**Hand-over: wall-hung heat recovery ventilation unit for flats**

The customer builds and refits small flats on a mild coast. Each flat needs a unit that draws stale air from kitchen and bathroom, brings in fresh air and hands over the heat. It hangs in the utility niche above the washing machine. They expect 4,000 a year.

**Room.** Niche 670 mm wide. Height at most 650 mm, duct connections and drain included; at most 40 mm may hang under the cabinet. At most 500 mm from the wall when shut, handle included. Two fitters lift it: 55 kg at most.

**Connections.** Four 125 mm spiral ducts (EN 1506 fittings) from above, the two outdoor ones centred in the right half. Condensate hose, 12 mm bore. 230 V, 50 Hz, at most 6 A.

**Air**
- 50 l/s each way normally, 75 l/s on boost, against 100 Pa of ducting.
- At least 70% of the heat recovered at 50 l/s.
- Air delivered at 20 °C with −5 °C outside and 20 °C indoors.
- On summer nights, 50 l/s of outdoor air that the house air has not warmed.
- At most 5% stale air in the fresh.
- Outdoor air filtered coarse, then to F7; extract air coarse.

**Use**
- The occupant changes filters twice a year, without tools, with at most 50 N from each hand. Opening the unit must stop fans and heating.
- The drain must work against 300 Pa of suction and pass no air when dry.
- The outside must not sweat in a room at 50% humidity. IP34.
- A control panel, a humidity sensor and a carbon dioxide sensor go in the rooms, on flush wall boxes with screws 60 mm apart.

**Maker.** A ventilation manufacturer with sheet-metal, pressing, welding, machining and coating shops, and regular suppliers of mouldings, castings, extrusions, foam and rubber, electronics, motors and filters.

The designer's answer:

**What the air asks for**

At 50 l/s the air carries 0.05 × 1.2 × 1005 = 60 W per kelvin, and at 75 l/s 90 W. The heat exchanger settles the cabinet, so I start there.

A counterflow plate cell 454 mm long, 228 high and 356.5 deep holds 141 plates at 2.5 mm pitch. Each has 0.082 m² of surface, about 11.5 m² in all. In a 2.3 mm gap the flow is laminar, some 41 W/m²K a side or 20 through the plate, so the cell passes about 228 W/K. That is 3.8 times the air's 60 W/K, and ideal counterflow then returns 3.8 / 4.8 = 79%. Seventy channels of 2.3 × 226 mm give 1.4 m/s and about 25 Pa.

The simpler choice is a square cross-flow cell on its corner. If I spend all the height and depth that the niche leaves, its diagonal is 286 mm, its sides 202, and it has 409 mm of plates. That passes about 132 W/K and returns about 63%, so it loses. A rotary wheel carries some stale air round with it, which works against the 5% limit.

**Two air streams in one cabinet**

The cell lies low, between two risers 48 mm wide, and makes a cabinet 600 mm wide. Both fans go above it. Beside it, even one fan's 96 mm scroll would make the cabinet 696 mm, over the 670 allowed.

A centre partition splits the upper half. Outdoor air comes in front right, falls through the filters and the cell, rises in the left riser and leaves through the supply fan, rear left. Room air comes in front left, crosses the supply fan's room inside a tube, passes its filter and the cell, and rises on the right to the exhaust fan.

The cell leans 5° down to the right, where the cooled extract air leaves, so condensate runs that way. It drops into a pan whose wet half is dished 5 mm towards a sump.

**Heat, and doing without it**

At 75 l/s and −5 °C the cell returns about 72%, so supply air reaches 13 °C. The last 7 K take 7 × 90 = 630 W. I choose a 900 W tubular heater; with two fans of 119 W and the controls the unit draws 1,150 W, or 5.0 A at a power factor of 1. The heater's 8 mm tube carries about 2 W/cm². It stands behind a steel shield, with cut-outs at 90 and 130 °C in series above it.

For summer nights a window in the partition, 146 × 44 mm, lets filtered outdoor air straight to the supply fan. The riser must shut at the same time. Two motors could do it, but one crank with two links cannot get out of step. One 2 Nm motor turns it through 55°, which swings the window flap 78°. Self-locking gearing holds both ends.

**Thirty-one millimetres of water**

Suction of 300 Pa holds up 300 / 9.81 = 31 mm of water. An ordinary U-trap needs that drop, then its own seal and bore: 31 + 15 + 12 = 58 mm below the sump's floor, where I have 49. It also dries out. I use a 10 mm hollow ball under a seat instead. Suction lifts it shut when dry, water in the cup floats it shut, and condensate pushes it open. The seat is 26 mm under the sump's floor, so at full suction the sump stays full and a few millimetres stand in the dish. The cup comes off by hand on a bayonet and has a barbed 12 mm spigot. Cold condensate stands in it and bare plastic would sweat, so two halves of 8 mm foam are glued round it. Glue doesn't hold on polypropylene, of which the drain's body is made, so the cup is of ABS. The foam turns with the cup and closes on the cabinet's floor.

**One door that seals both streams**

The door's foam gasket has bars that close on the front edges of shelf, partition, risers and cell, so taking off one panel opens the way to filters and cell. Its lip drops behind a sill and one over-centre latch holds the top. Screws would need a tool. About 0.064 m² of foam at 8 kPa pushes with up to 500 N, half of it on the latch. At the hook's full 10.5 mm throw and a 98 mm lever that is 250 × 10.5 / 98 = 27 N. Skin, rigid foam and liner are glued into one panel to keep it flat.

The hook lets go with the door's top 6 mm out. The door turns on its sill, so the foam lower down is still squeezed and pushes the top with nearly 40 N; alone, the latch would let 6 kg fall on whoever stands there. So the door carries two steel catches on its top, which hang behind upstands on the cabinet and stop it 14 mm out. They have no moving part: the door's own weight keeps them down. Two hands lift it 7 mm to free them, while 6 of the lip's 13 mm still stand behind the sill. Even a knock of 200 N, half on each catch and 23 mm above its foot, gives 100 × 23 / 20 = 115 MPa in the 2 mm sheet, under the yield of mild sheet.

The shut door presses a two-pole switch in by 5 of its 6 mm. Taking the door off cuts live and neutral.

**Making 4,000 a year**

Shell, liner, partitions and brackets are galvanised sheet, mostly 1 mm, laser-cut and folded; this volume does not carry progressive dies for large panels. Flanges stop short of each other at corners. Outer panels are powder coated, with the rivet holes left bare for earth continuity. Pan and door skin are drawn, because the dish and the door's two hollows cannot be folded; both get round corners. Collars and tube are rolled and seam-welded.

Plates are another matter: 141 × 4,000 = 564,000 a year, which justifies blanking and pressing 0.2 mm aluminium. The latch's surround and lever, the drain's body and cup and the room cases are injection moulded with draft. Slabs are sawn, flat seals die-cut, and the two halves round the drain cup moulded in foam.

The wall plate is 2 mm. Each of its two 50 mm hooks carries 270 N at 7.5 mm, plus an outward pull of about 116 N at up to 11 mm: 3,300 Nmm on 33 mm³, about 100 MPa, roughly half the yield of mild sheet.

I buy fans, heater, motor, switch, filters, probes and fasteners. The fans sit on rubber mounts. Panel and sensors share a bus.

**Order of assembly**

Liner, shelf, partition, riser and ceiling are welded, and the coated pan is bedded in sealant and riveted. Then come the fans, bypass, switch box with its board, heater, extract tube and switch cover. Seals and insulation follow, then the outer panels, with the upstands for the door's catches screwed on top. Cell, upper support and filters slide in from the front, and the door goes on last. Heater and supply fan lie behind the tube, so replacing them means taking out cell and tube first.

**Check against the brief**

- Width 604 mm of 670 over the rivet heads: met. Height 592 mm of 650 from the foam under the drain cup to collar tops: met. Under the cabinet 36 mm of 40: met. From the wall 447 mm of 500 over the shut latch: met.
- Mass: estimated at 50 kg of 55, to be weighed.
- Ducts: met, four collars of 125.4 mm bore, the outdoor pair centred in the right half, 157 and 60 mm from the middle. Hose: met, with the 12 mm spigot.
- Current at most 6 A: not shown yet. EC fans draw more than their watts suggest, so their rated amps must be added to the heater's before release.
- 50 and 75 l/s at 100 Pa: to be tested. The narrowest passage is 61 cm², over the fan outlets, half the duct's area.
- Heat recovery: 79% by calculation, to be tested. Exhaust air then leaves near 0 °C and the coldest plates lie near −2 °C, so condensate can freeze. A frost control that works from the exhaust probe, and still delivers 20 °C, has to be worked out before release.
- Delivery at 20 °C: enough power by calculation, to be tested.
- Summer air: to be tested. The window costs about 95 Pa at 50 l/s, the price of keeping it under the filters.
- Stale air at most 5%: to be tested. The gasket is squeezed about 30 to 40% on the inner flanges, but 50% on its outermost 2 mm, and the inner bars may keep only 23% when all play is taken up. If they leak there, they need a pad like the one over the cell.
- Filters: met, coarse and F7 for outdoor air, coarse for extract, changed without tools.
- Hand force, at most 50 N a hand: met by calculation, with 27 N on the lever and nearly 40 N to push the door's top in until the hook catches. The door's two steel skins and foam weigh about 6 kg, so lifting it off takes 30 N a hand. The two catches hold the door's top once the hook lets go, until the user lifts the door, at the cost of one more movement at each filter change. They are still to be tried with a new gasket, which pushes hardest.
- Stop on opening: met. The lead stays live as far as the switch, behind its cover.
- Drain against 300 Pa, and shut when dry: to be tested.
- Sweating: to be tested. The floor has only 15 mm of foam, 10 under the dish and 6 under the sump. With 0 °C air above the foam, the outside stays near 14 °C, against a dew point of 9 °C. Round the drain, bare steel would be as cold as the condensate, a few degrees above freezing and below that dew point. Even with water at 0 °C, the sump's 6 mm of foam (0.17 m²K/W) and the room's air film (0.125) leave the outside at 20 − 20 × 0.125 / 0.295 = 11.5 °C, and the cup's 8 mm (0.23) at 13 °C. The test needs cold condensate and the hose in place, since the hose carries the same water. Bare, it would sweat too, so it needs a foam sleeve, which isn't in the model yet. The folded edges, where steel bridges the foam, are doubtful. Their temperature must be worked out; below 9 °C, the liner's front flanges need slots like the ceiling's.
- IP34: to be tested.
- Panel and both sensors on 60 mm boxes: met.

design.py (build123d, millimetres) builds the pieces and their assembly, and ends with product, the parts list, where each made piece names the folder of its shop programs. Its other words: bodies: what moves as one, the first standing still; joins: how the copies of a body hold; joints: a tree, each at 0 in the pose drawn; stops: copies that meet at the end of a range; loops: pins that close a linkage; followers: pushed along until they touch; cables: drawn only; order: each copy with the way it comes from, and how far; show: about six seconds of the product at work; stands: false if it is held, hung or bolted down; mounted: what a wall, door or bench holds; beside: lies by the product; yearly: how many are made in a year; spec: the ratings, loads, sizes and flows of such a product; turn: leaves its place by turning. Part 1 of 3:

FILE: design.py
"""Outdoor air: front right collar, two filters, cell, left riser, heater, fan, rear left collar.
Room air: front left collar, tube, filter, cell, right riser, fan, rear right collar.
Cabinet and door pieces share one origin, the middle of the cabinet's lower front edge, with the door shut."""
from math import cos, radians, sin, sqrt, tan

from build123d import *


# Cabinet. X_, Y_ and Z_ sizes are the middle planes of sheets.
WIDTH, HEIGHT, DEPTH = 600, 545, 385
T = 1  # sheet; every bend has an inside radius of one thickness
H = T / 2
CORNER = 2 * T  # a flange stops this far short of its neighbour's middle plane
LAP, RIM, FOAM = 14, 17, 20  # spot-weld flange, side panel's flange, insulation
X_SIDE, X_LINER, X_RISER, X_PART = WIDTH / 2 - H, 278.5, 229.5, -H
Y_SILL, Y_RAIL, Y_FACE, Y_LINER, Y_BACK = -7, 1.5, 2.5, 362.5, DEPTH - 1.5
Z_BASE, Z_PAN, Z_SHELF, Z_CEILING, Z_TOP = 1.5, 17.5, 289.5, 507.5, 540.5
SILL_TOP, PAN_TOP, SHELF_TOP, RAIL_FOOT, LINER_TOP = 16, 32, 301, 517, 521
SILL_X = 281.5  # the tabs at the sill's ends, which centre the door
SLOT_W, SLOT_H, SLOT_Z = 210, 8, 531  # takes the latch hook
DUCT, BORE, COLLAR_TOP = 125, 125.4, 556  # female collars for EN 1506 duct fittings of 125
EXTRACT, OUTDOOR, SUPPLY, EXHAUST = (-157, 90), (157, 90), (-211, 283), (60, 283)
COLLARS = [EXTRACT, OUTDOOR, SUPPLY, EXHAUST]
TUBE_D, TUBE_H, TUBE_FOOT, RING_H, TUBE_SEAL = BORE - 1, 235, 282, 20, 6
TUBE_FRONT, STOP_Z, HUMIDITY_Z = 35, 304, 429  # TUBE_FRONT: degrees from -y to screw and probe
PLATE_W, PLATE_D, PLATE_Y = 144, 76, 58  # cable plate
MAINS_AT, BUS_AT = (-54, 58), (-20, 58)
GLAND_WELLS = [(MAINS_AT, 30), (BUS_AT, 24)]  # room for a slotted socket under the cable plate
HOOK_X, HOOK_W, HOOK_Z, WALL_GAP = 180, 50, 522, 8  # wall plate
DRAIN_AT, DRAIN_D, SUMP, DROP, BALL = (193, 214), 28, 4, 28, 10  # the water seal projects by DROP
JACKET = 8  # foam round its cup, which projects so much further
DISH, DISH_X, DISH_Y = 5, (14, 274), (9, 357)  # the pan's wet half falls so far to the sump
Z_SUMP = Z_PAN + H - DISH - SUMP
NECK, NECK_R, NECK_AT = DRAIN_D + 0.4, 8, Rot(0, 0, 45)  # the drain's square neck keeps it from turning; its pegs pass the hole's corners
BREAK_W = 3  # slots that break a cold bridge
PILOT, CLEAR, RIVET_HOLE, PIVOT_HOLE, PROBE_HOLE, TIE_HOLE = 2.6, 4, 3.2, 4.2, 6, 4.8

# Partitions and filters
LEFT_JOG, RIGHT_JOG, JOG, SKIRT_FOOT = 148, 111, 8.5, 63
POST_X, POST_STEP, BOX_X, BOX_FOOT, BOX_BACK, BOX_SILL = -61, -20, -81.5, 360.5, 157.5, 497
WINDOW = (14, 160, 298, 342)  # bypass: y and z limits
Y_COVER, COVER_KINK, COVER_LOW, Z_WELL = 195.5, 109, 240, 294.5
FILTER_FOOT, FINE_H, MAT, FILTER_X, FILTER_W, FILTER_D = 348, 95, 15, 114.5, 220, 193
WEEP_AT = (X_RISER, 280, 248)  # lets condensate out of the extract fan's room
SWITCH_X, SWITCH_Z, SWITCH_W, SWITCH_H, SWITCH_TRAVEL = -48, 438, 14, 28, 6
LUG_AT = (-227, 45, 304)

# Counterflow cell
CELL_L, CELL_H, CELL_NOSE, CELL_TILT, CELL_Z, CELL_RIM = 454, 228, 24, 5, 143.5, 10
FOIL, PITCH, PLATES = 0.2, 2.5, 141
RIB_PITCH, RIB_KNEE, RIB_CREST, RIB_FLANK, SEAM = 44, 115, 2, 7, 4  # SEAM: the lap of one plate on the next
CELL_D = PLATES * PITCH + 4 * T
CELL_BACK = Y_LINER - H - 2
TAPE_X, SEAL, SQUEEZE = (-60, 40), 4, 0.3

# Fans, heater and bypass
FAN_Z, FAN_D, FAN_OFFSET, OUTLET_W = 418, 96, 73, 70
FAN_FEET, FAN_FLANGE, FAN_SEAL, MOUNT_T = [(68, 70), (68, -75), (-85, -80)], 4, 6, 2.5
SHIELD_X, Y_SHIELD, SHIELD_TOP = (-218, -85), 178.5, 479
HEATER_X, HEATER_YS, HEATER_ZS, HEATER_END_ZS, HEATER_PITCH, HEATER_RUNS = -96, (197, 218), (450, 318), (442, 466), 22, 6
MOTOR_AT, RISER_PIVOT, WINDOW_PIVOT = (-249, 450), (-238, 218), (-12, 352)  # x, z
MOTOR_Y, Y_CRANK, Y_CRANK_REAR, ARM, ARM_ANGLE, SWING, PLAY = 92.5, 123, 166.5, 20, 200, 55, 0.5
MOTOR_T, GRIP = 2, 2 * T + 2 * PLAY  # the motor's bracket; the free length of a pivot
ARM_LEFT, ARM_DOWN, ARM_REAR = Vector(ARM, 0).rotate(Axis.Z, ARM_ANGLE), Vector(0, -ARM), Vector(26, 0).rotate(Axis.Z, 278)
WINDOW_SWING, LINK_T, LINK_W, LINK_Z, BLADE = 78, 1.5, 16, 301, 6.5  # BLADE: from the riser flap's pivot to its blade
MAIN_BOARD, BOARD_T, BOARD_INSET = (108, 120), 1.6, 5
MAINS_TERMINALS = {name: (22.5 * i - 30, 52) for i, name in enumerate(("mains", "supply fan", "extract fan", "heater"))}  # pin 1, on the board
SIGNAL_PLUGS = {"bus": (-46, -20), "damper": (48, -2), "speed 1": (48, -18), "speed 2": (48, -32), "humidity": (-36, -53),
                **{f"probe {i}": (11 * i - 28, -53) for i in range(1, 6)}}

# Door and latch. The latch's origin is the middle of the door's upper front edge, with z toward the user.
DOOR_W, DOOR_TOP, DOOR_FRONT, DOOR_BACK, LIP, GASKET = 598, 528, -35, -5, 13, 10
LENS_L, LENS_H, LENS_DEPTH, LENS_Z = 154, 22, 5, (304, 151)
LATCH_W, LATCH_H, LATCH_T, LATCH_CROWN, LATCH_CREASE, LATCH_WALL, CAP, CAP_L = 150, 165, 20, 450, 141, 2.5, 6, 34
WELL_W, WELL_H, LEVER_H, LEVER_OPEN, EYE, CHEEK, HOOK_T = 72, 118, 97, 110, 4.5, 4.5, 1.5
LEVER_W = WELL_W - 1
FORK = LEVER_W / 2 - CHEEK  # the cheeks' inner faces
PIVOT, THROW, PAST = Vector(0, 1, 6.7), 10.5, 30  # the hook's pin lies THROW from the pivot, PAST degrees under it
HOOK_PIN = PIVOT + Vector(0, 0, THROW).rotate(Axis.X, PAST)
LEVER_PIN_D, HOOK_PIN_D, PIN_PLAY, CAP_LIP = 4, 3, 0.2, 3.5
GUARD_X, GUARD_T, GUARD_W, GUARD_GAP, GUARD_TOP, GUARD_HOLD = 250, 2, 30, 14, 552, 7  # two catches stop the door's top GUARD_GAP from shut, until it is lifted by GUARD_HOLD

# Control panel and room sensors: z runs from the wall to the user
PANEL_W, PANEL_H, PANEL_T, PANEL_SEAM = 86, 95, 20, 4
SCREEN_W, SCREEN_H, SCREEN_Y, KEY_D, KEY_TRAVEL = 57, 44, 2, 5, 0.3
KEYS = [(13.7 * (i - 1.5), -31) for i in range(4)]
SENSOR_W, SENSOR_H, SENSOR_T, SENSOR_SEAM, SENSOR_CROWN, SENSOR_ARCH = 83, 79, 26, 9, 175, 2
WALL, BOARD_Z, WALL_BOX, CABLE_Y = 2, 6.8, 60, 22  # keyholes and cable hole suit a flush wall box with screws 60 apart
PANEL_BOARD, SENSOR_BOARD, CABLE_NOTCH = (76, 84), (68, 60), 12
PANEL_BASE = (PANEL_W - 4.6, PANEL_H - 4.6, PANEL_SEAM + 1, PANEL_BOARD)
SENSOR_BASE = (SENSOR_W - 4.6, SENSOR_H - 4.6, SENSOR_SEAM, SENSOR_BOARD)
CATCH_W, CATCH_Z, KEY_FOOT, KEY_SKIRT = 6, 11.6, BOARD_Z + BOARD_T + 8, 3  # a key caps its switch, with 0.4 of play under the cover
PANEL_SLOTS, SENSOR_SLOTS = [(CATCH_W + 2, CATCH_Z - 0.1)], [(46, CATCH_Z - 0.1), (46, 16)]


def facing(way, *points):
    """Places for fasteners whose heads look along way."""
    return [Plane(p, z_dir=way).location for p in points]


def board_holes(size):
    return [(sx * (size[0] / 2 - BOARD_INSET), sy * (size[1] / 2 - BOARD_INSET)) for sx in (-1, 1) for sy in (-1, 1)]


def link_at(pivot, arm, y):
    return (pivot[0] + arm.X, y, pivot[1] + arm.Y)


LEFT, RIGHT, FRONT, REAR, DOWN, UP = (-1, 0, 0), (1, 0, 0), (0, -1, 0), (0, 1, 0), (0, 0, -1), (0, 0, 1)
UPRIGHT = Rot(90, 0, 0)  # turns a piece's z toward the user
HALF_TURN = Pos(0, DEPTH, 0) * Rot(0, 0, 180)
RIVET_X, RIVET_YS, RIVET_ZS = 289, (36, DEPTH / 2, DEPTH - 36), (42, 264, 504)
RIGHT_RIVETS = [*facing(FRONT, *[(RIVET_X, 0, z) for z in RIVET_ZS]), *facing(REAR, *[(RIVET_X, DEPTH, z) for z in RIVET_ZS]),
                *facing(RIGHT, *[(WIDTH / 2, y, 534) for y in RIVET_YS]), *facing(DOWN, *[(RIVET_X, y, 0) for y in RIVET_YS])]
SHELL_RIVETS = RIGHT_RIVETS + [HALF_TURN * p for p in RIGHT_RIVETS] + facing(REAR, *[(x, Y_BACK + H, 532) for x in (-120, 120)])
SHELF_RIVETS = facing(FRONT, *[(x, Y_RAIL - H, 296) for x in (-55, -10)])
MOTOR_RIVETS = (facing(RIGHT, *[(-X_LINER + H + MOTOR_T, 80, z) for z in (443, 466)])
                + facing(DOWN, *[(x, 80, Z_CEILING - H - MOTOR_T) for x in (-262, -238)]))
DOOR_RIVETS = facing(UP, *[(s * (LATCH_W / 2 + 20), DOOR_BACK - 9, DOOR_TOP) for s in (-1, 1)])  # beside the latch's cap
PAN_RIVETS = [at for s in (-1, 1) for at in facing((-s, 0, 0), *[(s * (X_LINER - H), y, 26.5) for y in (27, 182, 337)])]
RAIL_RIVETS = facing(RIGHT, *[(T, y, 354) for y in (40, 157)])
Y_EAR = Y_CRANK_REAR - T - PLAY  # the bypass bracket's rear ear; its front ear mirrors it about the window
RISER_PIVOTS = facing(FRONT, (RISER_PIVOT[0], Y_FACE - H, RISER_PIVOT[1])) + facing(REAR, (RISER_PIVOT[0], Y_LINER - H, RISER_PIVOT[1]))
WINDOW_PIVOTS = (facing(FRONT, (WINDOW_PIVOT[0], sum(WINDOW[:2]) - Y_CRANK_REAR - H, WINDOW_PIVOT[1]))
                 + facing(REAR, (WINDOW_PIVOT[0], Y_CRANK_REAR + H, WINDOW_PIVOT[1])))
LUG_PIVOT = facing(REAR, link_at(RISER_PIVOT, ARM_LEFT, Y_CRANK + H + PLAY + T))
LINK_PINS = facing(REAR, link_at(MOTOR_AT, ARM_LEFT, Y_CRANK + H + PLAY + T),
                   *[link_at(*end, Y_CRANK_REAR + H + PLAY / 2 + LINK_T) for end in ((MOTOR_AT, ARM_REAR), (WINDOW_PIVOT, ARM_DOWN))])
FANS = [Pos(x + FAN_OFFSET, y, FAN_Z) * UPRIGHT for x, y in (SUPPLY, EXHAUST)]
FAN_BACK = SUPPLY[1] - Y_LINER + H + MOUNT_T
FAN_MOUNTS = [fan * Pos(x, y, FAN_BACK - MOUNT_T) for fan in FANS for x, y in FAN_FEET]
COVER_SCREWS = facing(FRONT, *[(x, Y_COVER - H, z) for x in (9, 220) for z in (304, 486)])
LID_SCREWS = facing(FRONT, *[(-11, Y_FACE - H, z) for z in (379, 496)])
BOX_SCREWS = facing(RIGHT, (0, 30, BOX_FOOT + 8), *[(0, BOX_BACK + 8, z) for z in (385, 430)])  # behind the fine filter
MOTOR_SCREWS = facing(FRONT, *[(MOTOR_AT[0] + x, MOTOR_Y - MOTOR_T, 490) for x in (-14, 14)])
PLATE_SCREWS = facing(UP, *[(0, PLATE_Y + s * (PLATE_D / 2 - 8), Z_TOP + H + T) for s in (-1, 1)])
GUARD_SCREWS = facing(UP, *[(s * GUARD_X + x, 10, Z_TOP + H + GUARD_T) for s in (-1, 1) for x in (-22, 22)])  # on either side of the catch
GUARD_RIVETS = facing(UP, *[(s * GUARD_X + x, DOOR_BACK - 13, DOOR_TOP + GUARD_T) for s in (-1, 1) for x in (-9, 9)])
WING_SCREWS = facing(DOWN, *[(x, 194, Z_SHELF - H) for x in (-198, -162)])
EARTH_STUDS = facing(LEFT, (0, 60, 480), (0, 125, 480)) + facing(FRONT, (HEATER_X - 10, Y_SHIELD + H, 405))  # the supply's own, the fans' and heater's, the heater bracket's
ROUND_TUBE = Pos(*EXTRACT) * Rot(0, 0, TUBE_FRONT)
STOP_SCREW, HUMIDITY_PROBE = [ROUND_TUBE * facing(FRONT, (0, -r, z))[0] for r, z in ((BORE / 2 + T, STOP_Z), (TUBE_D / 2, HUMIDITY_Z))]
PROBES = [*facing(RIGHT, (EXTRACT[0] + TUBE_D / 2, EXTRACT[1], 335)), *facing(LEFT, (-T, 21, 497)), *facing(DOWN, (SUPPLY[0] - 51, SUPPLY[1], Z_CEILING - H)),
          *facing(LEFT, (-T, 223, 440)), *facing(FRONT, (LUG_AT[0], LUG_AT[1] - H, LUG_AT[2]))]  # extract, outdoor, supply (in its collar), exhaust, after the cell
HEATER_ENDS = facing(FRONT, *[(HEATER_X, Y_SHIELD - H, z) for z in HEATER_END_ZS])
CUT_OUTS = facing(FRONT, *[(x, Y_SHIELD - H, HEATER_END_ZS[1]) for x in (-140, -184)])  # over the element, where its heat rises when the air stops
GROMMETS = facing(UP, *[(*p, Z_TOP + H + T) for p in (MAINS_AT, BUS_AT)]) + facing(LEFT, (-T, 223, 480))
CABLE_TIES = facing(DOWN, *[(x, 175, Z_CEILING - H) for x in (-220, -76)])  # hold the signal loom up, clear of the heater
MAIN_BOARD_AT = Plane((BOX_X - H + 8, 96, 430), x_dir=REAR, z_dir=RIGHT).location
BOARD_SEATS = [MAIN_BOARD_AT * Pos(*p) for p in board_holes(MAIN_BOARD)]
CELL = Pos(0, CELL_BACK, CELL_Z) * Rot(0, CELL_TILT, 0) * UPRIGHT
LATCH = Pos(0, DOOR_FRONT, DOOR_TOP) * UPRIGHT
LATCH_BOSSES = [(x, y) for x in (-56, 56) for y in (-16, -110)]
HUNG = Pos(0, 0, DROP + JACKET)
DOOR = Pos(-758, 13, LIP - SILL_TOP)
PANEL = Pos(-267, -325, PANEL_H / 2) * UPRIGHT
SENSORS = [Pos(x, -329, SENSOR_H / 2) * UPRIGHT for x in (-74, 89)]
BOARD_POSTS = [at * Pos(*p, BOARD_Z + BOARD_T) for at, size in ((PANEL, PANEL_BOARD), *[(s, SENSOR_BOARD) for s in SENSORS]) for p in board_holes(size)]


# Features

def across(axis, lo, hi):
    """The sketch plane for a feature from lo to hi along "x", "y", "z" or a plane's normal."""
    return Plane.XZ.offset(-hi) if axis == "y" else {"x": Plane.YZ, "z": Plane.XY}[axis].offset(lo) if isinstance(axis, str) else axis.offset(lo)


def fold(axis, path, lo, hi, t=T):
    """Sheet bent along a path of its middle plane."""
    with BuildSketch(across(axis, lo, hi)) as section:
        with BuildLine():
            FilletPolyline(*path, radius=1.5 * t)
        trace(line_width=t)
    extrude(section.sketch, hi - lo, dir=across(axis, lo, hi).z_dir)


def prism(axis, corners, lo, hi, mode=Mode.ADD, r=0):
    with BuildSketch(across(axis, lo, hi)) as outline:
        Polygon(*corners, align=None)
        if r:
            fillet(outline.vertices(), r)
    extrude(outline.sketch, hi - lo, dir=across(axis, lo, hi).z_dir, mode=mode)


def block(x0, x1, y0, y1, z0, z1, mode=Mode.ADD):
    with Locations(((x0 + x1) / 2, (y0 + y1) / 2, (z0 + z1) / 2)):
        Box(abs(x1 - x0), abs(y1 - y0), abs(z1 - z0), mode=mode)


def holes(places, d, reach=4):
    with Locations(*places):
        Cylinder(d / 2, 2 * reach, mode=Mode.SUBTRACT)


def arm(y, root, tip, w):
    """A round-ended arm of sheet at y, between two points (x, z)."""
    with BuildSketch(across("y", y - H, y + H)) as outline:
        SlotCenterPoint((Vector(root) + Vector(tip)) / 2, tip, w)
    extrude(outline.sketch, T)


def cold_break(plane, length, count):
    """A row of slots along a plane's x, with narrow ties between them; foam covers it."""
    with BuildSketch(plane) as row, GridLocations(length / count, 0, count, 1):
        SlotOverall(length / count - 8, BREAK_W)
    extrude(row.sketch, T, both=True, mode=Mode.SUBTRACT)


def turned(*profile):
    """A round piece from its half section (r, z)."""
    with BuildPart() as p:
        with BuildSketch(Plane.XZ):
            Polygon(*profile, align=None)
        revolve(axis=Axis.Z)
    return p.part


def drafted(z, w, h, r, depth, at=((0, 0),), mode=Mode.ADD, draft=1):
    """A rounded block (round, if r is half of w) that narrows from z over depth."""
    with BuildSketch(Plane.XY.offset(z)) as outline:
        with Locations(*at):
            Circle(r) if w == h == 2 * r else RectangleRounded(w, h, r)
    extrude(outline.sketch, depth, taper=draft, mode=mode)


CUT = Mode.SUBTRACT


# Outer shell

def make_side_panel():
    x = WIDTH / 2 - RIM
    with BuildPart() as p:
        fold("z", [(x, H), (X_SIDE, H), (X_SIDE, DEPTH - H), (x, DEPTH - H)], H + CORNER, HEIGHT - H - CORNER)
        fold("y", [(x, H), (X_SIDE, H), (X_SIDE, HEIGHT - H), (x, HEIGHT - H)], H + CORNER, DEPTH - H - CORNER)
        holes(RIGHT_RIVETS, RIVET_HOLE)
    return p.part


def make_base():
    """Bottom and back in one, with the sill behind which the door's lip drops."""
    back, x, y = [(Y_BACK, Z_BASE), (Y_BACK, Z_TOP - CORNER)], SILL_X, Y_SILL
    with BuildPart() as p:
        fold("x", [(Y_FACE, Z_BASE), *back], CORNER - X_SIDE, X_SIDE - CORNER)
        fold("x", [(y, SILL_TOP), (y, Z_BASE), (LAP, Z_BASE)], CORNER - x, x - CORNER)
        fold("z", [(-x, -H), (-x, y), (x, y), (x, -H)], Z_BASE + CORNER, SILL_TOP)
        holes(SHELL_RIVETS, RIVET_HOLE, 2.2)
        holes([(*DRAIN_AT, Z_BASE)], DRAIN_D + 14)
        for s in (-1, 1):
            block(s * HOOK_X - HOOK_W / 2 - 2, s * HOOK_X + HOOK_W / 2 + 2, Y_BACK - T, DEPTH, HOOK_Z - 22, HOOK_Z, CUT)
    return p.part


def make_top_panel():
    x, y, foot = X_SIDE - T, Y_BACK - T, Z_TOP - 16
    with BuildPart() as p:
        fold("y", [(-x, foot), (-x, Z_TOP), (x, Z_TOP), (x, foot)], Y_RAIL + CORNER, y - CORNER)
        fold("x", [(Y_RAIL, RAIL_FOOT), (Y_RAIL, Z_TOP), (y, Z_TOP), (y, foot)], CORNER - x, x - CORNER)
        block(-SLOT_W / 2, SLOT_W / 2, 0, Y_FACE, SLOT_Z - SLOT_H / 2, SLOT_Z + SLOT_H / 2, CUT)
        holes([(*c, Z_TOP) for c in COLLARS], BORE + 5)
        for at, d in GLAND_WELLS:
            holes([(*at, Z_TOP)], d)
        holes(SHELL_RIVETS, RIVET_HOLE)
        holes(PLATE_SCREWS + GUARD_SCREWS, PILOT)
    return p.part


def make_cable_plate():
    with BuildPart() as p:
        with BuildSketch(Plane.XY.offset(Z_TOP + H)), Locations((0, PLATE_Y)):
            RectangleRounded(PLATE_W, PLATE_D, 5)
        extrude(amount=T)
        holes(GROMMETS[:2], 12)
        holes(PLATE_SCREWS, CLEAR)
    return p.part


def make_catch_bracket():
    """Its upstand holds the door's catch."""
    y, z, w = Y_RAIL + H, Z_TOP + H + GUARD_T / 2, GUARD_W / 2 + 13
    with BuildPart() as p:
        fold("x", [(22, z), (y, z), (y, GUARD_TOP)], GUARD_X - w, GUARD_X + w, GUARD_T)
        holes(GUARD_SCREWS, CLEAR)
    return p.part


def make_door_catch():
    """Riveted on the door's top, it reaches over the bracket's upstand and hangs behind it until the door is lifted."""
    foot, riser, y, top = DOOR_TOP + GUARD_T / 2, DOOR_BACK - 3, Y_RAIL + H + GUARD_T + GUARD_GAP, GUARD_TOP + 2.5
    with BuildPart() as p:
        fold("x", [(riser - 18, foot), (riser, foot), (riser, top), (y, top), (y, GUARD_TOP - GUARD_HOLD)], GUARD_X - GUARD_W / 2, GUARD_X + GUARD_W / 2, GUARD_T)
        holes(GUARD_RIVETS, RIVET_HOLE)
    return p.part

def make_wall_plate():
    # Its two hooks enter the back, which rests on their knees
    y, t, w, foot, knee = Y_BACK + H + WALL_GAP - 1, 2, HOOK_X + 60, HOOK_Z - 100, HOOK_Z - 1
    with BuildPart() as p:
        block(-w, w, y - t / 2, y + t / 2, foot, knee - 6)
        for s in (-1, 1):
            fold("x", [(y, foot), (y, knee), (y - 11, knee), (y - 11, knee + 11)], s * HOOK_X - HOOK_W / 2, s * HOOK_X + HOOK_W / 2, t)
        holes(facing(REAR, *[(x, y, z) for x in (-200, 0, 200) for z in (foot + 20, knee - 30)]), 6.6)
    return p.part


def make_wall_pad():
    return slab(-15, 15, Y_BACK + H, Y_BACK + H + WALL_GAP, 20, 50)


# Liner and partitions. Their seams and corner reliefs are shut with sealant, which is not drawn

def make_liner():
    x, y = X_LINER, Y_LINER
    wall = [(-x, y), (x, y)]
    with BuildPart() as p:
        fold("z", [(-297, Y_RAIL), (-x, Y_RAIL), *wall, (x, Y_RAIL), (297, Y_RAIL)], PAN_TOP + 1, RAIL_FOOT - H)
        fold("z", [(-x, Y_RAIL + CORNER), *wall, (x, Y_RAIL + CORNER)], PAN_TOP + 1, LINER_TOP)
        for s in (-1, 1):  # aprons that drip into the pan
            block(s * (x - H), s * (x + H), 10, y - 7, Z_PAN + 4, LEFT_JOG)
        block(7 - x, x - 7, y - H, y + H, Z_PAN + 4, LEFT_JOG)
        holes(SHELL_RIVETS + MOTOR_RIVETS[:2] + PAN_RIVETS + facing(RIGHT, (-x, 11, 501)), RIVET_HOLE)
        holes(FAN_MOUNTS, 7.1)
        holes(RISER_PIVOTS[1:], 9)
    return p.part


def pan_form(inset, top):
    """The pan's outer face moved in by inset, as a solid."""
    z = Z_PAN - H + inset
    with BuildPart() as p:
        with BuildSketch(Plane.XY.offset(z)), Locations((0, (Y_FACE + Y_LINER + T) / 2)):
            RectangleRounded(2 * (X_LINER + T + H - inset), Y_LINER + 2 * T - Y_FACE - 2 * inset, 7 - inset)
        extrude(amount=top - z)
        fillet(p.faces().sort_by(Axis.Z)[0].edges(), 4 - inset)
        with BuildSketch(Plane.XY.offset(z)), Locations((sum(DISH_X) / 2, sum(DISH_Y) / 2)):
            Rectangle(DISH_X[1] - DISH_X[0], DISH_Y[1] - DISH_Y[0])
        with BuildSketch(Plane.XY.offset(z - DISH)), Locations(DRAIN_AT):
            Rectangle(70, 70)
        loft(ruled=True)
        with Locations((*DRAIN_AT, z - DISH - SUMP / 2)):
            Cone(24, 34, SUMP)
    return p.part


def make_pan():
    with BuildPart() as p:
        add(pan_form(0, PAN_TOP))
        add(pan_form(T, PAN_TOP + 1), mode=CUT)
        drafted(Z_SUMP + T, NECK + 0.4, NECK + 0.4, NECK_R, -3 * T, [Pos(*DRAIN_AT) * NECK_AT], CUT, 0)
        holes(PAN_RIVETS, RIVET_HOLE)
    return p.part

def make_ceiling():
    x, y, z = X_LINER - T, Y_LINER - T, Z_CEILING
    with BuildPart() as p:
        fold("y", [(-x, LINER_TOP), (-x, z), (x, z), (x, LINER_TOP)], Y_FACE + CORNER, y - CORNER)
        fold("x", [(Y_FACE, LINER_TOP), (Y_FACE, z), (y, z), (y, LINER_TOP)], CORNER - x, x - CORNER)
        block(OUTDOOR[0] - 57, OUTDOOR[0] + 57, 0, 7, z - T, z + 4, CUT)
        holes([(*c, z) for c in (EXTRACT, OUTDOOR)], BORE)
        for cx, cy in (SUPPLY, EXHAUST):
            block(cx - OUTLET_W / 2 + 2, cx + OUTLET_W / 2 - 2, cy - FAN_D / 2 + 2, cy + FAN_D / 2 - 2, z - T, z + T, CUT)
        holes([(*MAINS_AT, z)], 16.3)
        holes([(*BUS_AT, z)], 12.3)
        holes(MOTOR_RIVETS[2:], RIVET_HOLE)
        holes(PROBES[2:3], PROBE_HOLE)
        holes(CABLE_TIES, TIE_HOLE)
        cold_break(Plane((FILTER_X + 7, 14, z)), 216, 3)  # between the outdoor air and the top rail
    return p.part


def sleeve(bore, height):
    return turned((bore / 2, 0), (bore / 2 + T, 0), (bore / 2 + T, height), (bore / 2, height))


def make_collar():
    return sleeve(BORE, COLLAR_TOP - Z_CEILING - H)


def make_tube_ring():
    with BuildPart() as p:
        add(Pos(*EXTRACT, Z_SHELF + H) * sleeve(BORE, RING_H))
        holes([STOP_SCREW], CLEAR)
    return p.part


def make_extract_tube():
    """Comes up through the shelf into the extract collar; one screw stops it."""
    with BuildPart() as p:
        add(Pos(*EXTRACT, TUBE_FOOT) * sleeve(TUBE_D - 2 * T, TUBE_H))
        holes([STOP_SCREW], PILOT)
        holes([HUMIDITY_PROBE], 12)
        holes(PROBES[:1], PROBE_HOLE)
    return p.part


def make_shelf():
    """The shelf, and in one with it the wall of the supply riser."""
    x, y, z = -X_RISER, Y_LINER - T, Z_SHELF
    with BuildPart() as p:
        fold("y", [(0, z), (x, z), (x, LEFT_JOG), (x + JOG, LEFT_JOG - JOG), (x + JOG, SKIRT_FOOT)], Y_FACE + CORNER, y - CORNER)
        fold("x", [(Y_RAIL, SHELF_TOP), (Y_RAIL, z), (y - LAP, z)], x + CORNER, 0)
        fold("x", [(y, z + LAP), (y, z), (y - LAP, z)], x + CORNER, -LAP - 2)
        fold("z", [(H - X_LINER, Y_FACE), (x, Y_FACE), (x, y), (x - RIM, y)], LEFT_JOG + CORNER, z - CORNER)
        holes([(*EXTRACT, z)], BORE)
        holes(SHELF_RIVETS, RIVET_HOLE)
        holes(RISER_PIVOTS, PIVOT_HOLE)
        holes(WING_SCREWS, 5.5)
    return p.part


def make_partition():
    x, y, foot, top = X_PART, Y_LINER - T, Z_SHELF + T, Z_CEILING - T
    with BuildPart() as p:
        fold("z", [(POST_STEP, Y_FACE), (x, Y_FACE), (x, y), (x - LAP, y)], foot + CORNER, top - CORNER)
        fold("y", [(x - LAP, foot), (x, foot), (x, top), (x + LAP, top)], Y_FACE + CORNER, y - CORNER)
        block(POST_X, x - CORNER - 1, Y_FACE - H, Y_FACE + H, foot + H, BOX_FOOT - 1)
        block(-2, 1, *WINDOW, CUT)
        holes(SHELF_RIVETS + RAIL_RIVETS, RIVET_HOLE)
        holes(LID_SCREWS + BOX_SCREWS + EARTH_STUDS[:2], CLEAR)
        holes([PROBES[1], PROBES[3]], PROBE_HOLE)
        holes(GROMMETS[2:], 12)
    return p.part


def make_exhaust_riser():
    x, y, top = X_RISER, Y_LINER - T, Z_CEILING - T
    with BuildPart() as p:
        fold("y", [(x + LAP, top), (x, top), (x, RIGHT_JOG), (x - JOG, RIGHT_JOG - JOG), (x - JOG, SKIRT_FOOT)], Y_FACE + CORNER, y - CORNER)
        fold("z", [(X_LINER - H, Y_FACE), (x, Y_FACE), (x, y), (x + LAP, y)], RIGHT_JOG + CORNER, top - CORNER)
        prism("x", [(215, 262), (345, 262), (345, 490), (215, 490)], x - T, x + T, CUT, 5)  # to the extract fan
        holes(facing(RIGHT, WEEP_AT), 5)
    return p.part


def make_fan_floor():
    x = X_RISER - T
    with BuildPart() as p:
        fold("y", [(H, Z_WELL + LAP), (H, Z_WELL), (COVER_KINK, Z_WELL), (x, COVER_LOW), (x, COVER_LOW + LAP + 4)], Y_COVER + H + T, Y_LINER - H)
        holes(facing(RIGHT, WEEP_AT), 5, 2)
    return p.part


def cover_outline(side, top, drop):
    """Follows partition, fan floor, riser and ceiling."""
    return [(side, Z_WELL - drop), (COVER_KINK, Z_WELL - drop), (2 * FILTER_X - side, COVER_LOW - drop), (2 * FILTER_X - side, top), (side, top)]


def make_cover_frame():  # the fan cover shuts on it all round
    x, y, top = X_RISER - T, Y_COVER + T, Z_CEILING - T
    with BuildPart() as p:
        prism("y", cover_outline(H + CORNER, top - CORNER, 5), y - H, y + H)
        for edge, way, foot in ((H, 1, Z_WELL + LAP + 1), (x, -1, COVER_LOW + LAP + 5)):
            fold("z", [(edge + way * LAP, y), (edge, y), (edge, y + LAP)], foot, top - CORNER)
        fold("x", [(y, top - LAP), (y, top), (y + LAP, top)], LAP + 1, x - CORNER)
        prism("y", cover_outline(LAP + 1, top - LAP, -9), y - T, y + T, CUT, 3)
        holes(COVER_SCREWS, PILOT)
    return p.part


def make_fan_cover():
    with BuildPart() as p:
        prism("y", cover_outline(0.7, Z_CEILING - 2, 3), Y_COVER - H, Y_COVER + H, r=2)
        for x0 in (0, X_RISER - LAP - 2):  # notches pass the filter rails
            block(x0, x0 + LAP + 1.5, Y_COVER - T, Y_COVER + T, FILTER_FOOT - 2, FILTER_FOOT + 13, CUT)
        holes(COVER_SCREWS, CLEAR)
    return p.part


def make_filter_rail():
    with BuildPart() as p:
        fold("y", [(LAP, FILTER_FOOT - H), (H, FILTER_FOOT - H), (H, FILTER_FOOT + 12)], Y_FACE + 1.5, Y_COVER - H)
        holes(RAIL_RIVETS, RIVET_HOLE)
    return p.part


def make_probe_lug():
    x, y, z = LUG_AT
    with BuildPart() as p:
        fold("x", [(y + LAP, Z_SHELF + T), (y, Z_SHELF + T), (y, z)], x - 10, x + 10)
        with Locations(*facing(FRONT, LUG_AT)):
            Cylinder(10, T)
        holes(PROBES[4:], PROBE_HOLE)
    return p.part


def make_switch_box():
    """Carries the motherboard, and is open to the front; the leads leave over its rear wall."""
    x, y = X_PART - T, Y_FACE + T + CORNER
    with BuildPart() as p:
        block(BOX_X - H, BOX_X + H, y, BOX_BACK - CORNER, BOX_FOOT + CORNER, Z_CEILING - 1.5)
        fold("z", [(BOX_X, LAP), (BOX_X, BOX_BACK), (x, BOX_BACK), (x, BOX_BACK + LAP)], BOX_FOOT + CORNER, BOX_SILL)
        fold("y", [(BOX_X, BOX_FOOT + LAP), (BOX_X, BOX_FOOT), (x - CORNER, BOX_FOOT)], y, BOX_BACK - CORNER)
        fold("y", [(x - LAP, BOX_FOOT), (x, BOX_FOOT), (x, BOX_FOOT + LAP)], y, 40)
        holes(BOX_SCREWS, PILOT)
        holes(BOARD_SEATS, 4.2, 9)
    return p.part


def make_switch_cover():
    """Carries the door switch. With two screws out it slides left and comes off, and uncovers the bus plug and the fuse."""
    x, y = BOX_X - T, Y_FACE + T
    with BuildPart() as p:
        fold("z", [(-7, y), (x, y), (x, y + LAP)], BOX_FOOT - H, Z_CEILING - 1.5)
        block(x - T, x + 5, y - T, y + 3, 387, 487, CUT)  # cooling slot
        block(SWITCH_X - SWITCH_W / 2, SWITCH_X + SWITCH_W / 2, 0, y + T, SWITCH_Z - SWITCH_H / 2, SWITCH_Z + SWITCH_H / 2, CUT)
        holes(LID_SCREWS, PILOT)
    return p.part


def make_heater_bracket():
    """Shields the whole element; with the tube out, it lifts over ring and link and passes between damper motor and switch box."""
    (x0, x1), y, foot = SHIELD_X, Y_SHIELD, Z_SHELF + T
    with BuildPart() as p:
        fold("z", [(x0, y + RIM), (x0, y), (x1, y), (x1, y + RIM)], foot + CORNER, SHIELD_TOP)
        fold("x", [(y, foot + LAP), (y, foot), (206, foot)], x0 + CORNER, x1 - CORNER)
        for x in SHIELD_X:  # the flanges stand on the shelf
            block(x - H, x + H, y + 4, y + RIM, foot - H, foot + LAP)
        holes(HEATER_ENDS, 12.3)
        holes(CUT_OUTS, 4.3)
        holes(WING_SCREWS, 6.4)
        holes(EARTH_STUDS[2:], CLEAR)
    return p.part


# Bypass: one crank and two links shut the riser and open the window together

def make_motor_bracket():
    """Riveted across the corner of liner and ceiling."""
    t = MOTOR_T
    x, y, z = H + t / 2 - X_LINER, MOTOR_Y - t / 2, Z_CEILING - H - t / 2
    with BuildPart() as p:
        fold("z", [(x, 73), (x, y), (-224, y)], 435, 474, t)
        fold("x", [(y, 435), (y, z), (73, z)], x + 6, -230, t)
        holes(MOTOR_RIVETS, RIVET_HOLE)
        holes(MOTOR_SCREWS, CLEAR)
    return p.part


def make_crank():
    with BuildPart() as p:
        fold("z", [(0, Y_CRANK), (11, Y_CRANK), (11, Y_CRANK_REAR), (0, Y_CRANK_REAR)], -9, 9)
        for y, tip in ((Y_CRANK, ARM_LEFT), (Y_CRANK_REAR, ARM_REAR)):
            arm(y, (0, 0), tip, 14)
            with Locations(*facing(REAR, (0, y, 0))):
                Cylinder(9, T)
            holes(facing(REAR, (tip.X, y, tip.Y)), PIVOT_HOLE)
        block(-4.1, 4.1, Y_CRANK - T, Y_CRANK_REAR + T, -4.1, 4.1, CUT)  # fits the 8 mm square damper shaft
    return p.part


def make_riser_link():  # pulls its flap shut
    ends, y = [Vector(at) + ARM_LEFT for at in (MOTOR_AT, RISER_PIVOT)], Y_CRANK + T + PLAY
    with BuildPart() as p:
        arm(y, *ends, 13)
        holes(LINK_PINS[:1] + LUG_PIVOT, PIVOT_HOLE)
    return p.part


def make_window_link():
    """Runs down the left wall and along the shelf, so that heater and fan come out over it."""
    a, b, y = Vector(MOTOR_AT) + ARM_REAR, Vector(WINDOW_PIVOT) + ARM_DOWN, LINK_PINS[1].position.Y
    with BuildPart() as p:
        with BuildSketch(across("y", y - LINK_T, y)):
            with BuildLine():
                FilletPolyline(a, (a.X - 4, LINK_Z), (b.X - 35, LINK_Z), b, radius=20)
            trace(line_width=LINK_W)
            with Locations(a, b):
                Circle(LINK_W / 2)
        extrude(amount=LINK_T, dir=FRONT)
        holes(LINK_PINS[1:], PIVOT_HOLE)
    return p.part


def blade_reach(wall):
    """How far along the shut riser flap, upward from its pivot, an edge squeezes a seal on the wall at this x."""
    side, a = (1 if wall > RISER_PIVOT[0] else -1), radians(SWING)
    return (wall - RISER_PIVOT[0] - side * SEAL * (1 - SQUEEZE) + (BLADE - side * H) * cos(a)) / sin(a)


def make_riser_flap():
    """A butterfly: shut, each long edge presses a seal, and its end flanges run close to the riser's ends."""
    (x, z), ears = RISER_PIVOT, (Y_FACE + T + PLAY, Y_LINER - 2 * T - PLAY)
    blade, low, high = x - BLADE, z + blade_reach(H - X_LINER), z + blade_reach(-X_RISER - H)
    with BuildPart() as p:
        fold("z", [(x + 4.5, ears[0]), (blade, ears[0]), (blade, ears[1]), (x + 4.5, ears[1])], low, z + 4.5)
        block(blade - H, blade + H, ears[0] + CORNER, ears[1] - CORNER, z, high)
        holes(RISER_PIVOTS, PIVOT_HOLE)
    return p.part


def make_flap_lug():
    x, _, z = LUG_PIVOT[0].position
    foot = RISER_PIVOT[0] - BLADE - T
    with BuildPart() as p:
        fold("z", [(x, Y_CRANK), (foot, Y_CRANK), (foot, Y_CRANK - LAP)], z - 7, z + 7)
        with Locations(*facing(REAR, (x, Y_CRANK, z))):
            Cylinder(7, T)
        holes(LUG_PIVOT, PIVOT_HOLE)
    return p.part


def make_flap_bracket():
    (x, z), ears = WINDOW_PIVOT, (sum(WINDOW[:2]) - Y_EAR, Y_EAR)
    with BuildPart() as p:
        fold("z", [(x - 7, ears[0]), (X_PART - T, ears[0]), (X_PART - T, ears[1]), (x - 7, ears[1])], z - 5, z + 7)
        holes(WINDOW_PIVOTS, PIVOT_HOLE)
        holes(RAIL_RIVETS, RIVET_HOLE)
    return p.part


def make_window_flap():
    (x, z), ears = WINDOW_PIVOT, (sum(WINDOW[:2]) - Y_CRANK_REAR, Y_CRANK_REAR)
    with BuildPart() as p:
        fold("z", [(x, ears[0]), (-3.5, ears[0]), (-3.5, ears[1]), (x, ears[1])], WINDOW[2] - 4, WINDOW[3] + 4)
        for y in ears:
            arm(y, (x, z), (x, z - ARM), 13)
        holes(WINDOW_PIVOTS + LINK_PINS[2:], PIVOT_HOLE)
    return p.part


# Cell: z runs through the stack toward the door

def cell_outline(inset=0):
    """Anticlockwise from the right nose's upper corner."""
    a, b, s = CELL_L / 2 - inset, CELL_H / 2 - inset, (CELL_L + CELL_NOSE) / 2 - inset * sqrt(2)
    half = [Vector(a, s - a), Vector(s - b, b), Vector(b - s, b), Vector(-a, s - a)]
    return half + [-c for c in half]


def cell_edge(i, inset=0):
    """A plane across edge i, with x pointing outward and y along the stack, and the edge's length."""
    a, b = cell_outline(inset)[i], cell_outline(inset)[(i + 1) % 8]
    return Plane(b, x_dir=(b - a).cross(Vector(UP)), z_dir=a - b), (b - a).length


def cell_face(x, side):
    """Height of the cell's upper (1) or lower (-1) face in the cabinet."""
    return CELL_Z + side * CELL_H / 2 * sqrt(1 + tan(radians(CELL_TILT)) ** 2) - x * tan(radians(CELL_TILT))


def ridge(path, crest, z):
    """Rises from z along a path, as high as the gap between two plates."""
    ways = [(b - a).normalized() for a, b in zip(path, path[1:])]
    mitres = [((u + v) / (1 + u.dot(v))).rotate(Axis.Z, 90) for u, v in zip(ways[:1] + ways, ways + ways[-1:])]
    with BuildPart() as p:
        for w, height in ((crest / 2 + RIB_FLANK, z), (crest / 2, z + PITCH - FOIL)):
            line = [path[0] - ways[0] * w, *path[1:-1], path[-1] + ways[-1] * w]
            with BuildSketch(Plane.XY.offset(height)):
                Polygon(*[c - m * w for c, m in zip(line, mitres)], *[c + m * w for c, m in zip(line, mitres)][::-1], align=None)
        loft(ruled=True)
    return p.part


def plate_form(hand, z):
    """What lies under a face of a supply (1) or extract (-1) plate."""
    corners, count = cell_outline(T), 5 if hand > 0 else 4
    ribs, reach = [], corners[0].X + corners[0].Y - RIB_KNEE - 20
    for y in (RIB_PITCH * (i - (count - 1) / 2) for i in range(count)):
        left, right = [(Vector(s * RIB_KNEE, y), Vector(s, s * hand) * (reach - s * hand * y) / 2) for s in (-1, 1)]
        ribs.append(ridge([left[0] + left[1], left[0], right[0], right[0] + right[1]], RIB_CREST, z))
    rims = [ridge(corners[i:i + 2], 2 * SEAM, z) for i in ((2, 6) if hand > 0 else (0, 4))]
    with BuildPart() as p:
        block(-CELL_L / 2 - 40, CELL_L / 2 + 40, -CELL_H / 2 - 40, CELL_H / 2 + 40, -30, z)
        add(ribs + rims)
    return p.part


def cell_plate(hand):
    # Ribs lead the air from one open face to the other and carry the next plate midway between its own.
    # Two raised rims lap on that plate and shut the channel against the other stream
    with BuildPart() as p:
        prism("z", cell_outline(T), 0, PITCH)
        add(plate_form(hand, FOIL), mode=Mode.INTERSECT)
        add(plate_form(hand, 0), mode=CUT)
    return p.part


def make_supply_plate():
    return cell_plate(1)


def make_extract_plate():
    return cell_plate(-1)

def make_cell_end():
    with BuildPart() as p:
        prism("z", cell_outline(2 * T), 0, T)
        for plane, length in map(cell_edge, range(8)):
            fold(plane, [(-5, H), (-H, H), (-H, CELL_RIM)], 1.5, length - 1.5)
    return p.part


def cell_strip(i):
    """Covers edge i of the stack, and laps on to both open faces beside it."""
    a, b, c, d = (cell_outline(H)[(i + k) % 8] for k in (-1, 0, 1, 2))
    with BuildPart() as p:
        fold("z", [b + (a - b).normalized() * 8, b, c, c + (d - c).normalized() * 8], CELL_RIM + H, CELL_D - CELL_RIM - H)
    return p.part


def make_cell_cover():
    return cell_strip(1)


def make_cell_nose():
    return cell_strip(3)


def make_support_channel():
    x0, x1, z = POST_X + H, -1.5, Z_SHELF - T
    feet = [cell_face(x, 1) + 3 for x in (x0, x1)]
    with BuildPart() as p:
        fold("y", [(x0, feet[0]), (x0, z), (x1, z), (x1, feet[1])], Y_FACE + CORNER, Y_LINER - T)
        fold("x", [(Y_FACE, feet[0] - 1), (Y_FACE, z), (LAP, z)], x0 + LAP + H, x1 - LAP - H)
        for x, s, foot in ((x0, 1, feet[0]), (x1, -1, feet[1] + 1)):
            fold("z", [(x + s * LAP, Y_FACE), (x, Y_FACE), (x, LAP)], foot, z - CORNER)
        arrow = [(0, 16), (8, 8), (3.5, 8), (3.5, 0), (-3.5, 0), (-3.5, 8), (-8, 8)]  # this side up
        prism("y", [((x0 + x1) / 2 + u, feet[0] + 1.5 + v) for u, v in arrow], 0, Y_FACE + T, CUT)
        holes(facing(RIGHT, (x1, 39, 273.5)), 19)  # finger hole
        for x, foot in zip((x0, x1), feet):  # lead-ins ride up on the cell
            prism("x", [(Y_LINER - 41, foot - 0.2), (Y_LINER, foot - 0.2), (Y_LINER, foot + 8)], x - T, x + T, CUT)
    return p.part


def barred(x0, x1, y0, y1, lo, hi, count):
    """Windows between the bars of a filter stand."""
    pitch = (y1 - y0 + 3) / count
    for i in range(count):
        block(x0, x1, y0 + i * pitch, y0 + (i + 1) * pitch - 3, lo, hi, CUT)


def make_filter_stand():
    z = FILTER_FOOT + FINE_H + H
    with BuildPart() as p:
        block(2, 227, 6, 194, z - H, z + H)
        fold("x", [(3.5, z + MAT), (3.5, z), (LAP, z)], 206, 227)  # pull tab
        barred(14, 215, 18, 182, z - T, z + T, 4)
    return p.part


SLOPE, SLOPE_L = cell_edge(2)  # the cell's upper left face
STAND = CELL * Plane(SLOPE.origin, x_dir=SLOPE.z_dir, z_dir=SLOPE.x_dir).location
STAND_LEAN = tan(radians(45 - CELL_TILT))


def make_extract_stand():
    with BuildPart() as p:
        fold("y", [(MAT * STAND_LEAN - 2, MAT + H), (-2, H), (SLOPE_L + H, H), (SLOPE_L + H, MAT - 2)], 2, CELL_D - 2)
        barred(10, SLOPE_L - 10, 14, CELL_D - 14, -T, 2 * T, 4)
    return p.part


# Insulation, and seals of soft EPDM foam that presses with about 8 kPa when squeezed by a third

def slab(x0, x1, y0, y1, z0, z1):
    with BuildPart() as p:
        block(x0, x1, y0, y1, z0, z1)
    return p.part


def make_side_insulation():
    return slab(X_LINER + H, X_LINER + H + FOAM, 4, DEPTH - 4, Z_PAN - H, LINER_TOP)


def make_back_insulation():
    return slab(-X_LINER, X_LINER, Y_LINER + H, Y_LINER + H + FOAM, Z_PAN - H, HOOK_Z - 14)

def make_top_insulation():
    """Fills the room under the top panel and grips the collars, so that no room air meets them.
    Its front presses on the ceiling's flange and shuts the slot there; its bevel clears the latch hook."""
    z, top, y = Z_CEILING + H, Z_TOP - H, Y_LINER - 2
    with BuildPart() as p:
        prism("x", [(Y_FACE, z), (y, z), (y, top), (Y_FACE + 23, top), (Y_FACE, top - 23)], 2 - X_LINER, X_LINER - 2)
        for at, d in [(c, DUCT - 1) for c in COLLARS] + GLAND_WELLS:
            holes([(*at, z)], d, top - z + 1)
    return p.part


def make_floor_insulation():
    top = Z_PAN - H
    with BuildPart() as p:
        block(2 - X_SIDE, X_SIDE - 2, 4, DEPTH - 4, Z_BASE + H, top)
        holes([(*DRAIN_AT, top)], DRAIN_D + 14, top)  # passes the drain cup
        with Locations((*DRAIN_AT, top - DISH - SUMP / 2)):
            Cone(24, 34, SUMP, mode=CUT)  # room for the sump
        drafted(top, DISH_X[1] - DISH_X[0], DISH_Y[1] - DISH_Y[0], 12, -DISH, [(sum(DISH_X) / 2, sum(DISH_Y) / 2)], CUT, 0)
    return p.part


def make_fan_seal():
    x, y = OUTLET_W / 2, FAN_D / 2
    return slab(-x - 5, x + 5, -y - 5, y + 5, -FAN_SEAL, 0) - slab(2 - x, x - 2, 2 - y, y - 2, -FAN_SEAL, 0)


def make_door_insulation():
    """Rigid polystyrene foam of 30 kg/m3, about the latch's origin. Glued to skin and liner, it keeps the liner flat against the gasket's push."""
    with BuildPart() as p:
        block(3 - DOOR_W / 2, DOOR_W / 2 - 3, SILL_TOP + 3 - DOOR_TOP, -3, DOOR_FRONT - DOOR_BACK + T, -T)
        drafted(-T, LENS_L + 10, LENS_H + 14, 8, -LENS_DEPTH - 1, [(0, z - DOOR_TOP) for z in LENS_Z], CUT, 0)  # room for the lenses
        drafted(-T, 16, 16, 8, -4, LATCH_BOSSES, CUT, 0)  # and for the heads of the latch's screws
    return p.part


def make_edge_seal():
    return slab(0, SEAL, Y_FACE + 1.5, Y_LINER - 2.5, -9, 9)


def make_flap_pad():
    return slab(-3, 0, WINDOW[0] - 4, WINDOW[1] + 4, WINDOW[2] - 4, WINDOW[3] + 4)


def make_sill_tape():
    return slab(*TAPE_X, Y_FACE - H - 1, Y_FACE - H, Z_PAN + 3.5, PAN_TOP)


def make_support_seal():
    """The cell squeezes it by a quarter; its rear end is bevelled to ride up on the cell."""
    x, y0, y1, top = -22, Y_FACE + H, Y_LINER - H, Z_SHELF - H - T
    low = top - (top - cell_face(x, 1)) / 0.75
    with BuildPart() as p:
        prism("x", [(y0, low), (y1 - 25, low), (y1, low + 14), (y1, top), (y0, top)], x - 10, x + 10)
    return p.part


def make_floor_seal():  # as wide as the cell's weight and the support's push can squeeze
    xs, z = (-35, 10), Z_PAN + H
    with BuildPart() as p:
        prism("y", [(x, z) for x in xs] + [(x, z + (cell_face(x, -1) - z) / (1 - SQUEEZE)) for x in xs[::-1]], Y_FACE + H, Y_LINER - H)
    return p.part


def make_cell_gasket():
    with BuildPart() as p:
        prism("z", cell_outline(H), -3, 0)
        prism("z", cell_outline(H + 8), -3, 0, CUT)
    return p.part


def make_tube_seal():  # stuck round a hole; the tube squeezes its width by a quarter
    return washer(TUBE_D - 3.4, TUBE_D + 8.6, TUBE_SEAL)


def gasket_windows(lo, hi):
    """Leaves bars that part the chambers along shelf, partition, filter foot, risers and cell."""
    x, r, top = X_LINER - 9, X_RISER, Z_CEILING - 2
    for window in ([(-x, SHELF_TOP), (-22, SHELF_TOP), (-22, top), (-x, top)], [(-r, 173), (-22, 155), (-22, Z_SHELF), (-r, Z_SHELF)],
                   [(-2, FILTER_FOOT + 12), (r, FILTER_FOOT + 12), (r, top), (-2, top)], [(-2, 153), (r, 133), (r, FILTER_FOOT - 8), (-2, FILTER_FOOT - 8)],
                   [(-x, PAN_TOP), (-22, PAN_TOP), (-22, 137), (-x, 159)], [(-2, PAN_TOP), (x, PAN_TOP), (x, RIGHT_JOG), (-2, 135)],
                   [(-266, 175), (-243, 175), (-243, 276), (-266, 276)], [(243, 128), (266, 128), (266, 492), (243, 492)]):
        prism("y", window, lo, hi, CUT, 3)


def make_door_gasket():
    with BuildPart() as p:
        block(-X_LINER - 6.5, X_LINER + 6.5, DOOR_BACK, DOOR_BACK + GASKET, Z_PAN + 2, RAIL_FOOT)
        gasket_windows(DOOR_BACK, DOOR_BACK + GASKET)
    return p.part


def make_cell_pad():
    """Thickens the gasket's bars over the cell, which lies deeper than the rim."""
    x, y = CELL_L / 2 - 3, DOOR_BACK + GASKET
    with BuildPart() as p:
        block(-x, x, y, y + 2, PAN_TOP + 4, cell_face(0, 1))
        gasket_windows(y, y + 2)
    return p.part


# Water seal. z = 0 is the floor of the sump. The ball lies under its seat: suction draws it shut when dry, and the water in the cup floats it shut.
# Condensate presses it open once its head passes the suction; 300 Pa leaves 3 mm of water in the pan's dish

CUP_FOOT, CUP_SLOPE, SEAT_D, LIFT, FLANGE_Z = -Z_SUMP - DROP, 15, 8, 1, 2
BALL_Z = CUP_FOOT + 1.8 + BALL / 2 / cos(radians(CUP_SLOPE))
SEAT = BALL_Z + LIFT + sqrt(BALL ** 2 - SEAT_D ** 2) / 2
PEG_D, PEG_Z, PEG_R, BAYONET = 4, -6, DRAIN_D / 2 + 2, 32
SPIGOT, SPIGOT_L, HOSE = Pos(DRAIN_D / 2, 0, SEAT + 1.5) * Rot(0, 90, 0), 27, 12


def make_drain_gasket():  # self-adhesive closed-cell foam
    return washer(35, 45, FLANGE_Z + 1)


def drain_bore():
    r, top = DRAIN_D / 2 - 2.2, FLANGE_Z + 1.8
    return turned((0, top), (r, top), (r - 0.2, -9), (SEAT_D / 2, SEAT + 1), (SEAT_D / 2, SEAT), (0, SEAT))


def make_drain_body():
    r, z, seat = DRAIN_D / 2, FLANGE_Z, SEAT_D / 2
    with BuildPart() as p:
        add(turned((0, z + 1.8), (23, z + 1.8), (23, z), (r - 0.1, z), (r - 0.25, -10), (seat + 1.6, SEAT), (0, SEAT)))
        drafted(z, NECK, NECK, NECK_R, -z - 0.8, [NECK_AT])
        with Locations(*facing(REAR, (0, 0, PEG_Z))):
            Cylinder(PEG_D / 2, 2 * PEG_R)
        add(drain_bore(), mode=CUT)
    return p.part


def cup_room():
    """The cup's bore, with two notches through its flange that pass the pegs."""
    r, floor = DRAIN_D / 2, CUP_FOOT + 1.8
    with BuildPart() as p:
        add(turned((0, -T), (r + 0.15, -T), (r - 0.4, floor + (r - 0.4) * tan(radians(CUP_SLOPE))), (0, floor)))
        with Locations(Pos(0, 0, -2) * Rot(0, 0, BAYONET)):
            Box(PEG_D + 0.8, 2 * PEG_R + 0.8, 2)
    return p.part


def cup_form():
    """The cup's outside, without its spigot, as a solid."""
    r = DRAIN_D / 2
    return turned((0, -T), (19.5, -T), (19.5, -3), (r + 2.5, -3), (r + 1.9, CUP_FOOT + 3.5), (3, CUP_FOOT), (0, CUP_FOOT))


def spigot_bore():
    return SPIGOT * turned((0, -2), (HOSE / 2 - 2, -2), (HOSE / 2 - 1.7, SPIGOT_L), (0, SPIGOT_L))


def make_drain_cup():
    """Comes off by hand with the ball, for cleaning. Its bayonet draws the gasket down, and its barbed spigot takes a 12 mm hose and a clip."""
    hose, top, foot = HOSE / 2, PEG_Z + PEG_D / 2, PEG_Z - PEG_D / 2 - 0.5
    window = [(2.1, foot), (2.1, top), (-1.4, top), (-2, top - 0.3), (-5.2, -3), (-11, -3), (-11, foot)]  # stop, seat, detent and ramp
    barbs = [(hose + rise, SPIGOT_L - 5 * i - back) for i in (2, 1, 0) for rise, back in ((0, 5), (0.7, 5))]
    with BuildPart() as p:
        add(cup_form())
        add(SPIGOT * turned((0, 0), (hose, 0), *barbs, (hose - 0.4, SPIGOT_L), (0, SPIGOT_L)))
        add([cup_room(), spigot_bore()], mode=CUT)
        for s in (-1, 1):
            prism("y", [(s * x, z) for x, z in window], *sorted((0, s * 20)), CUT)
    return p.part
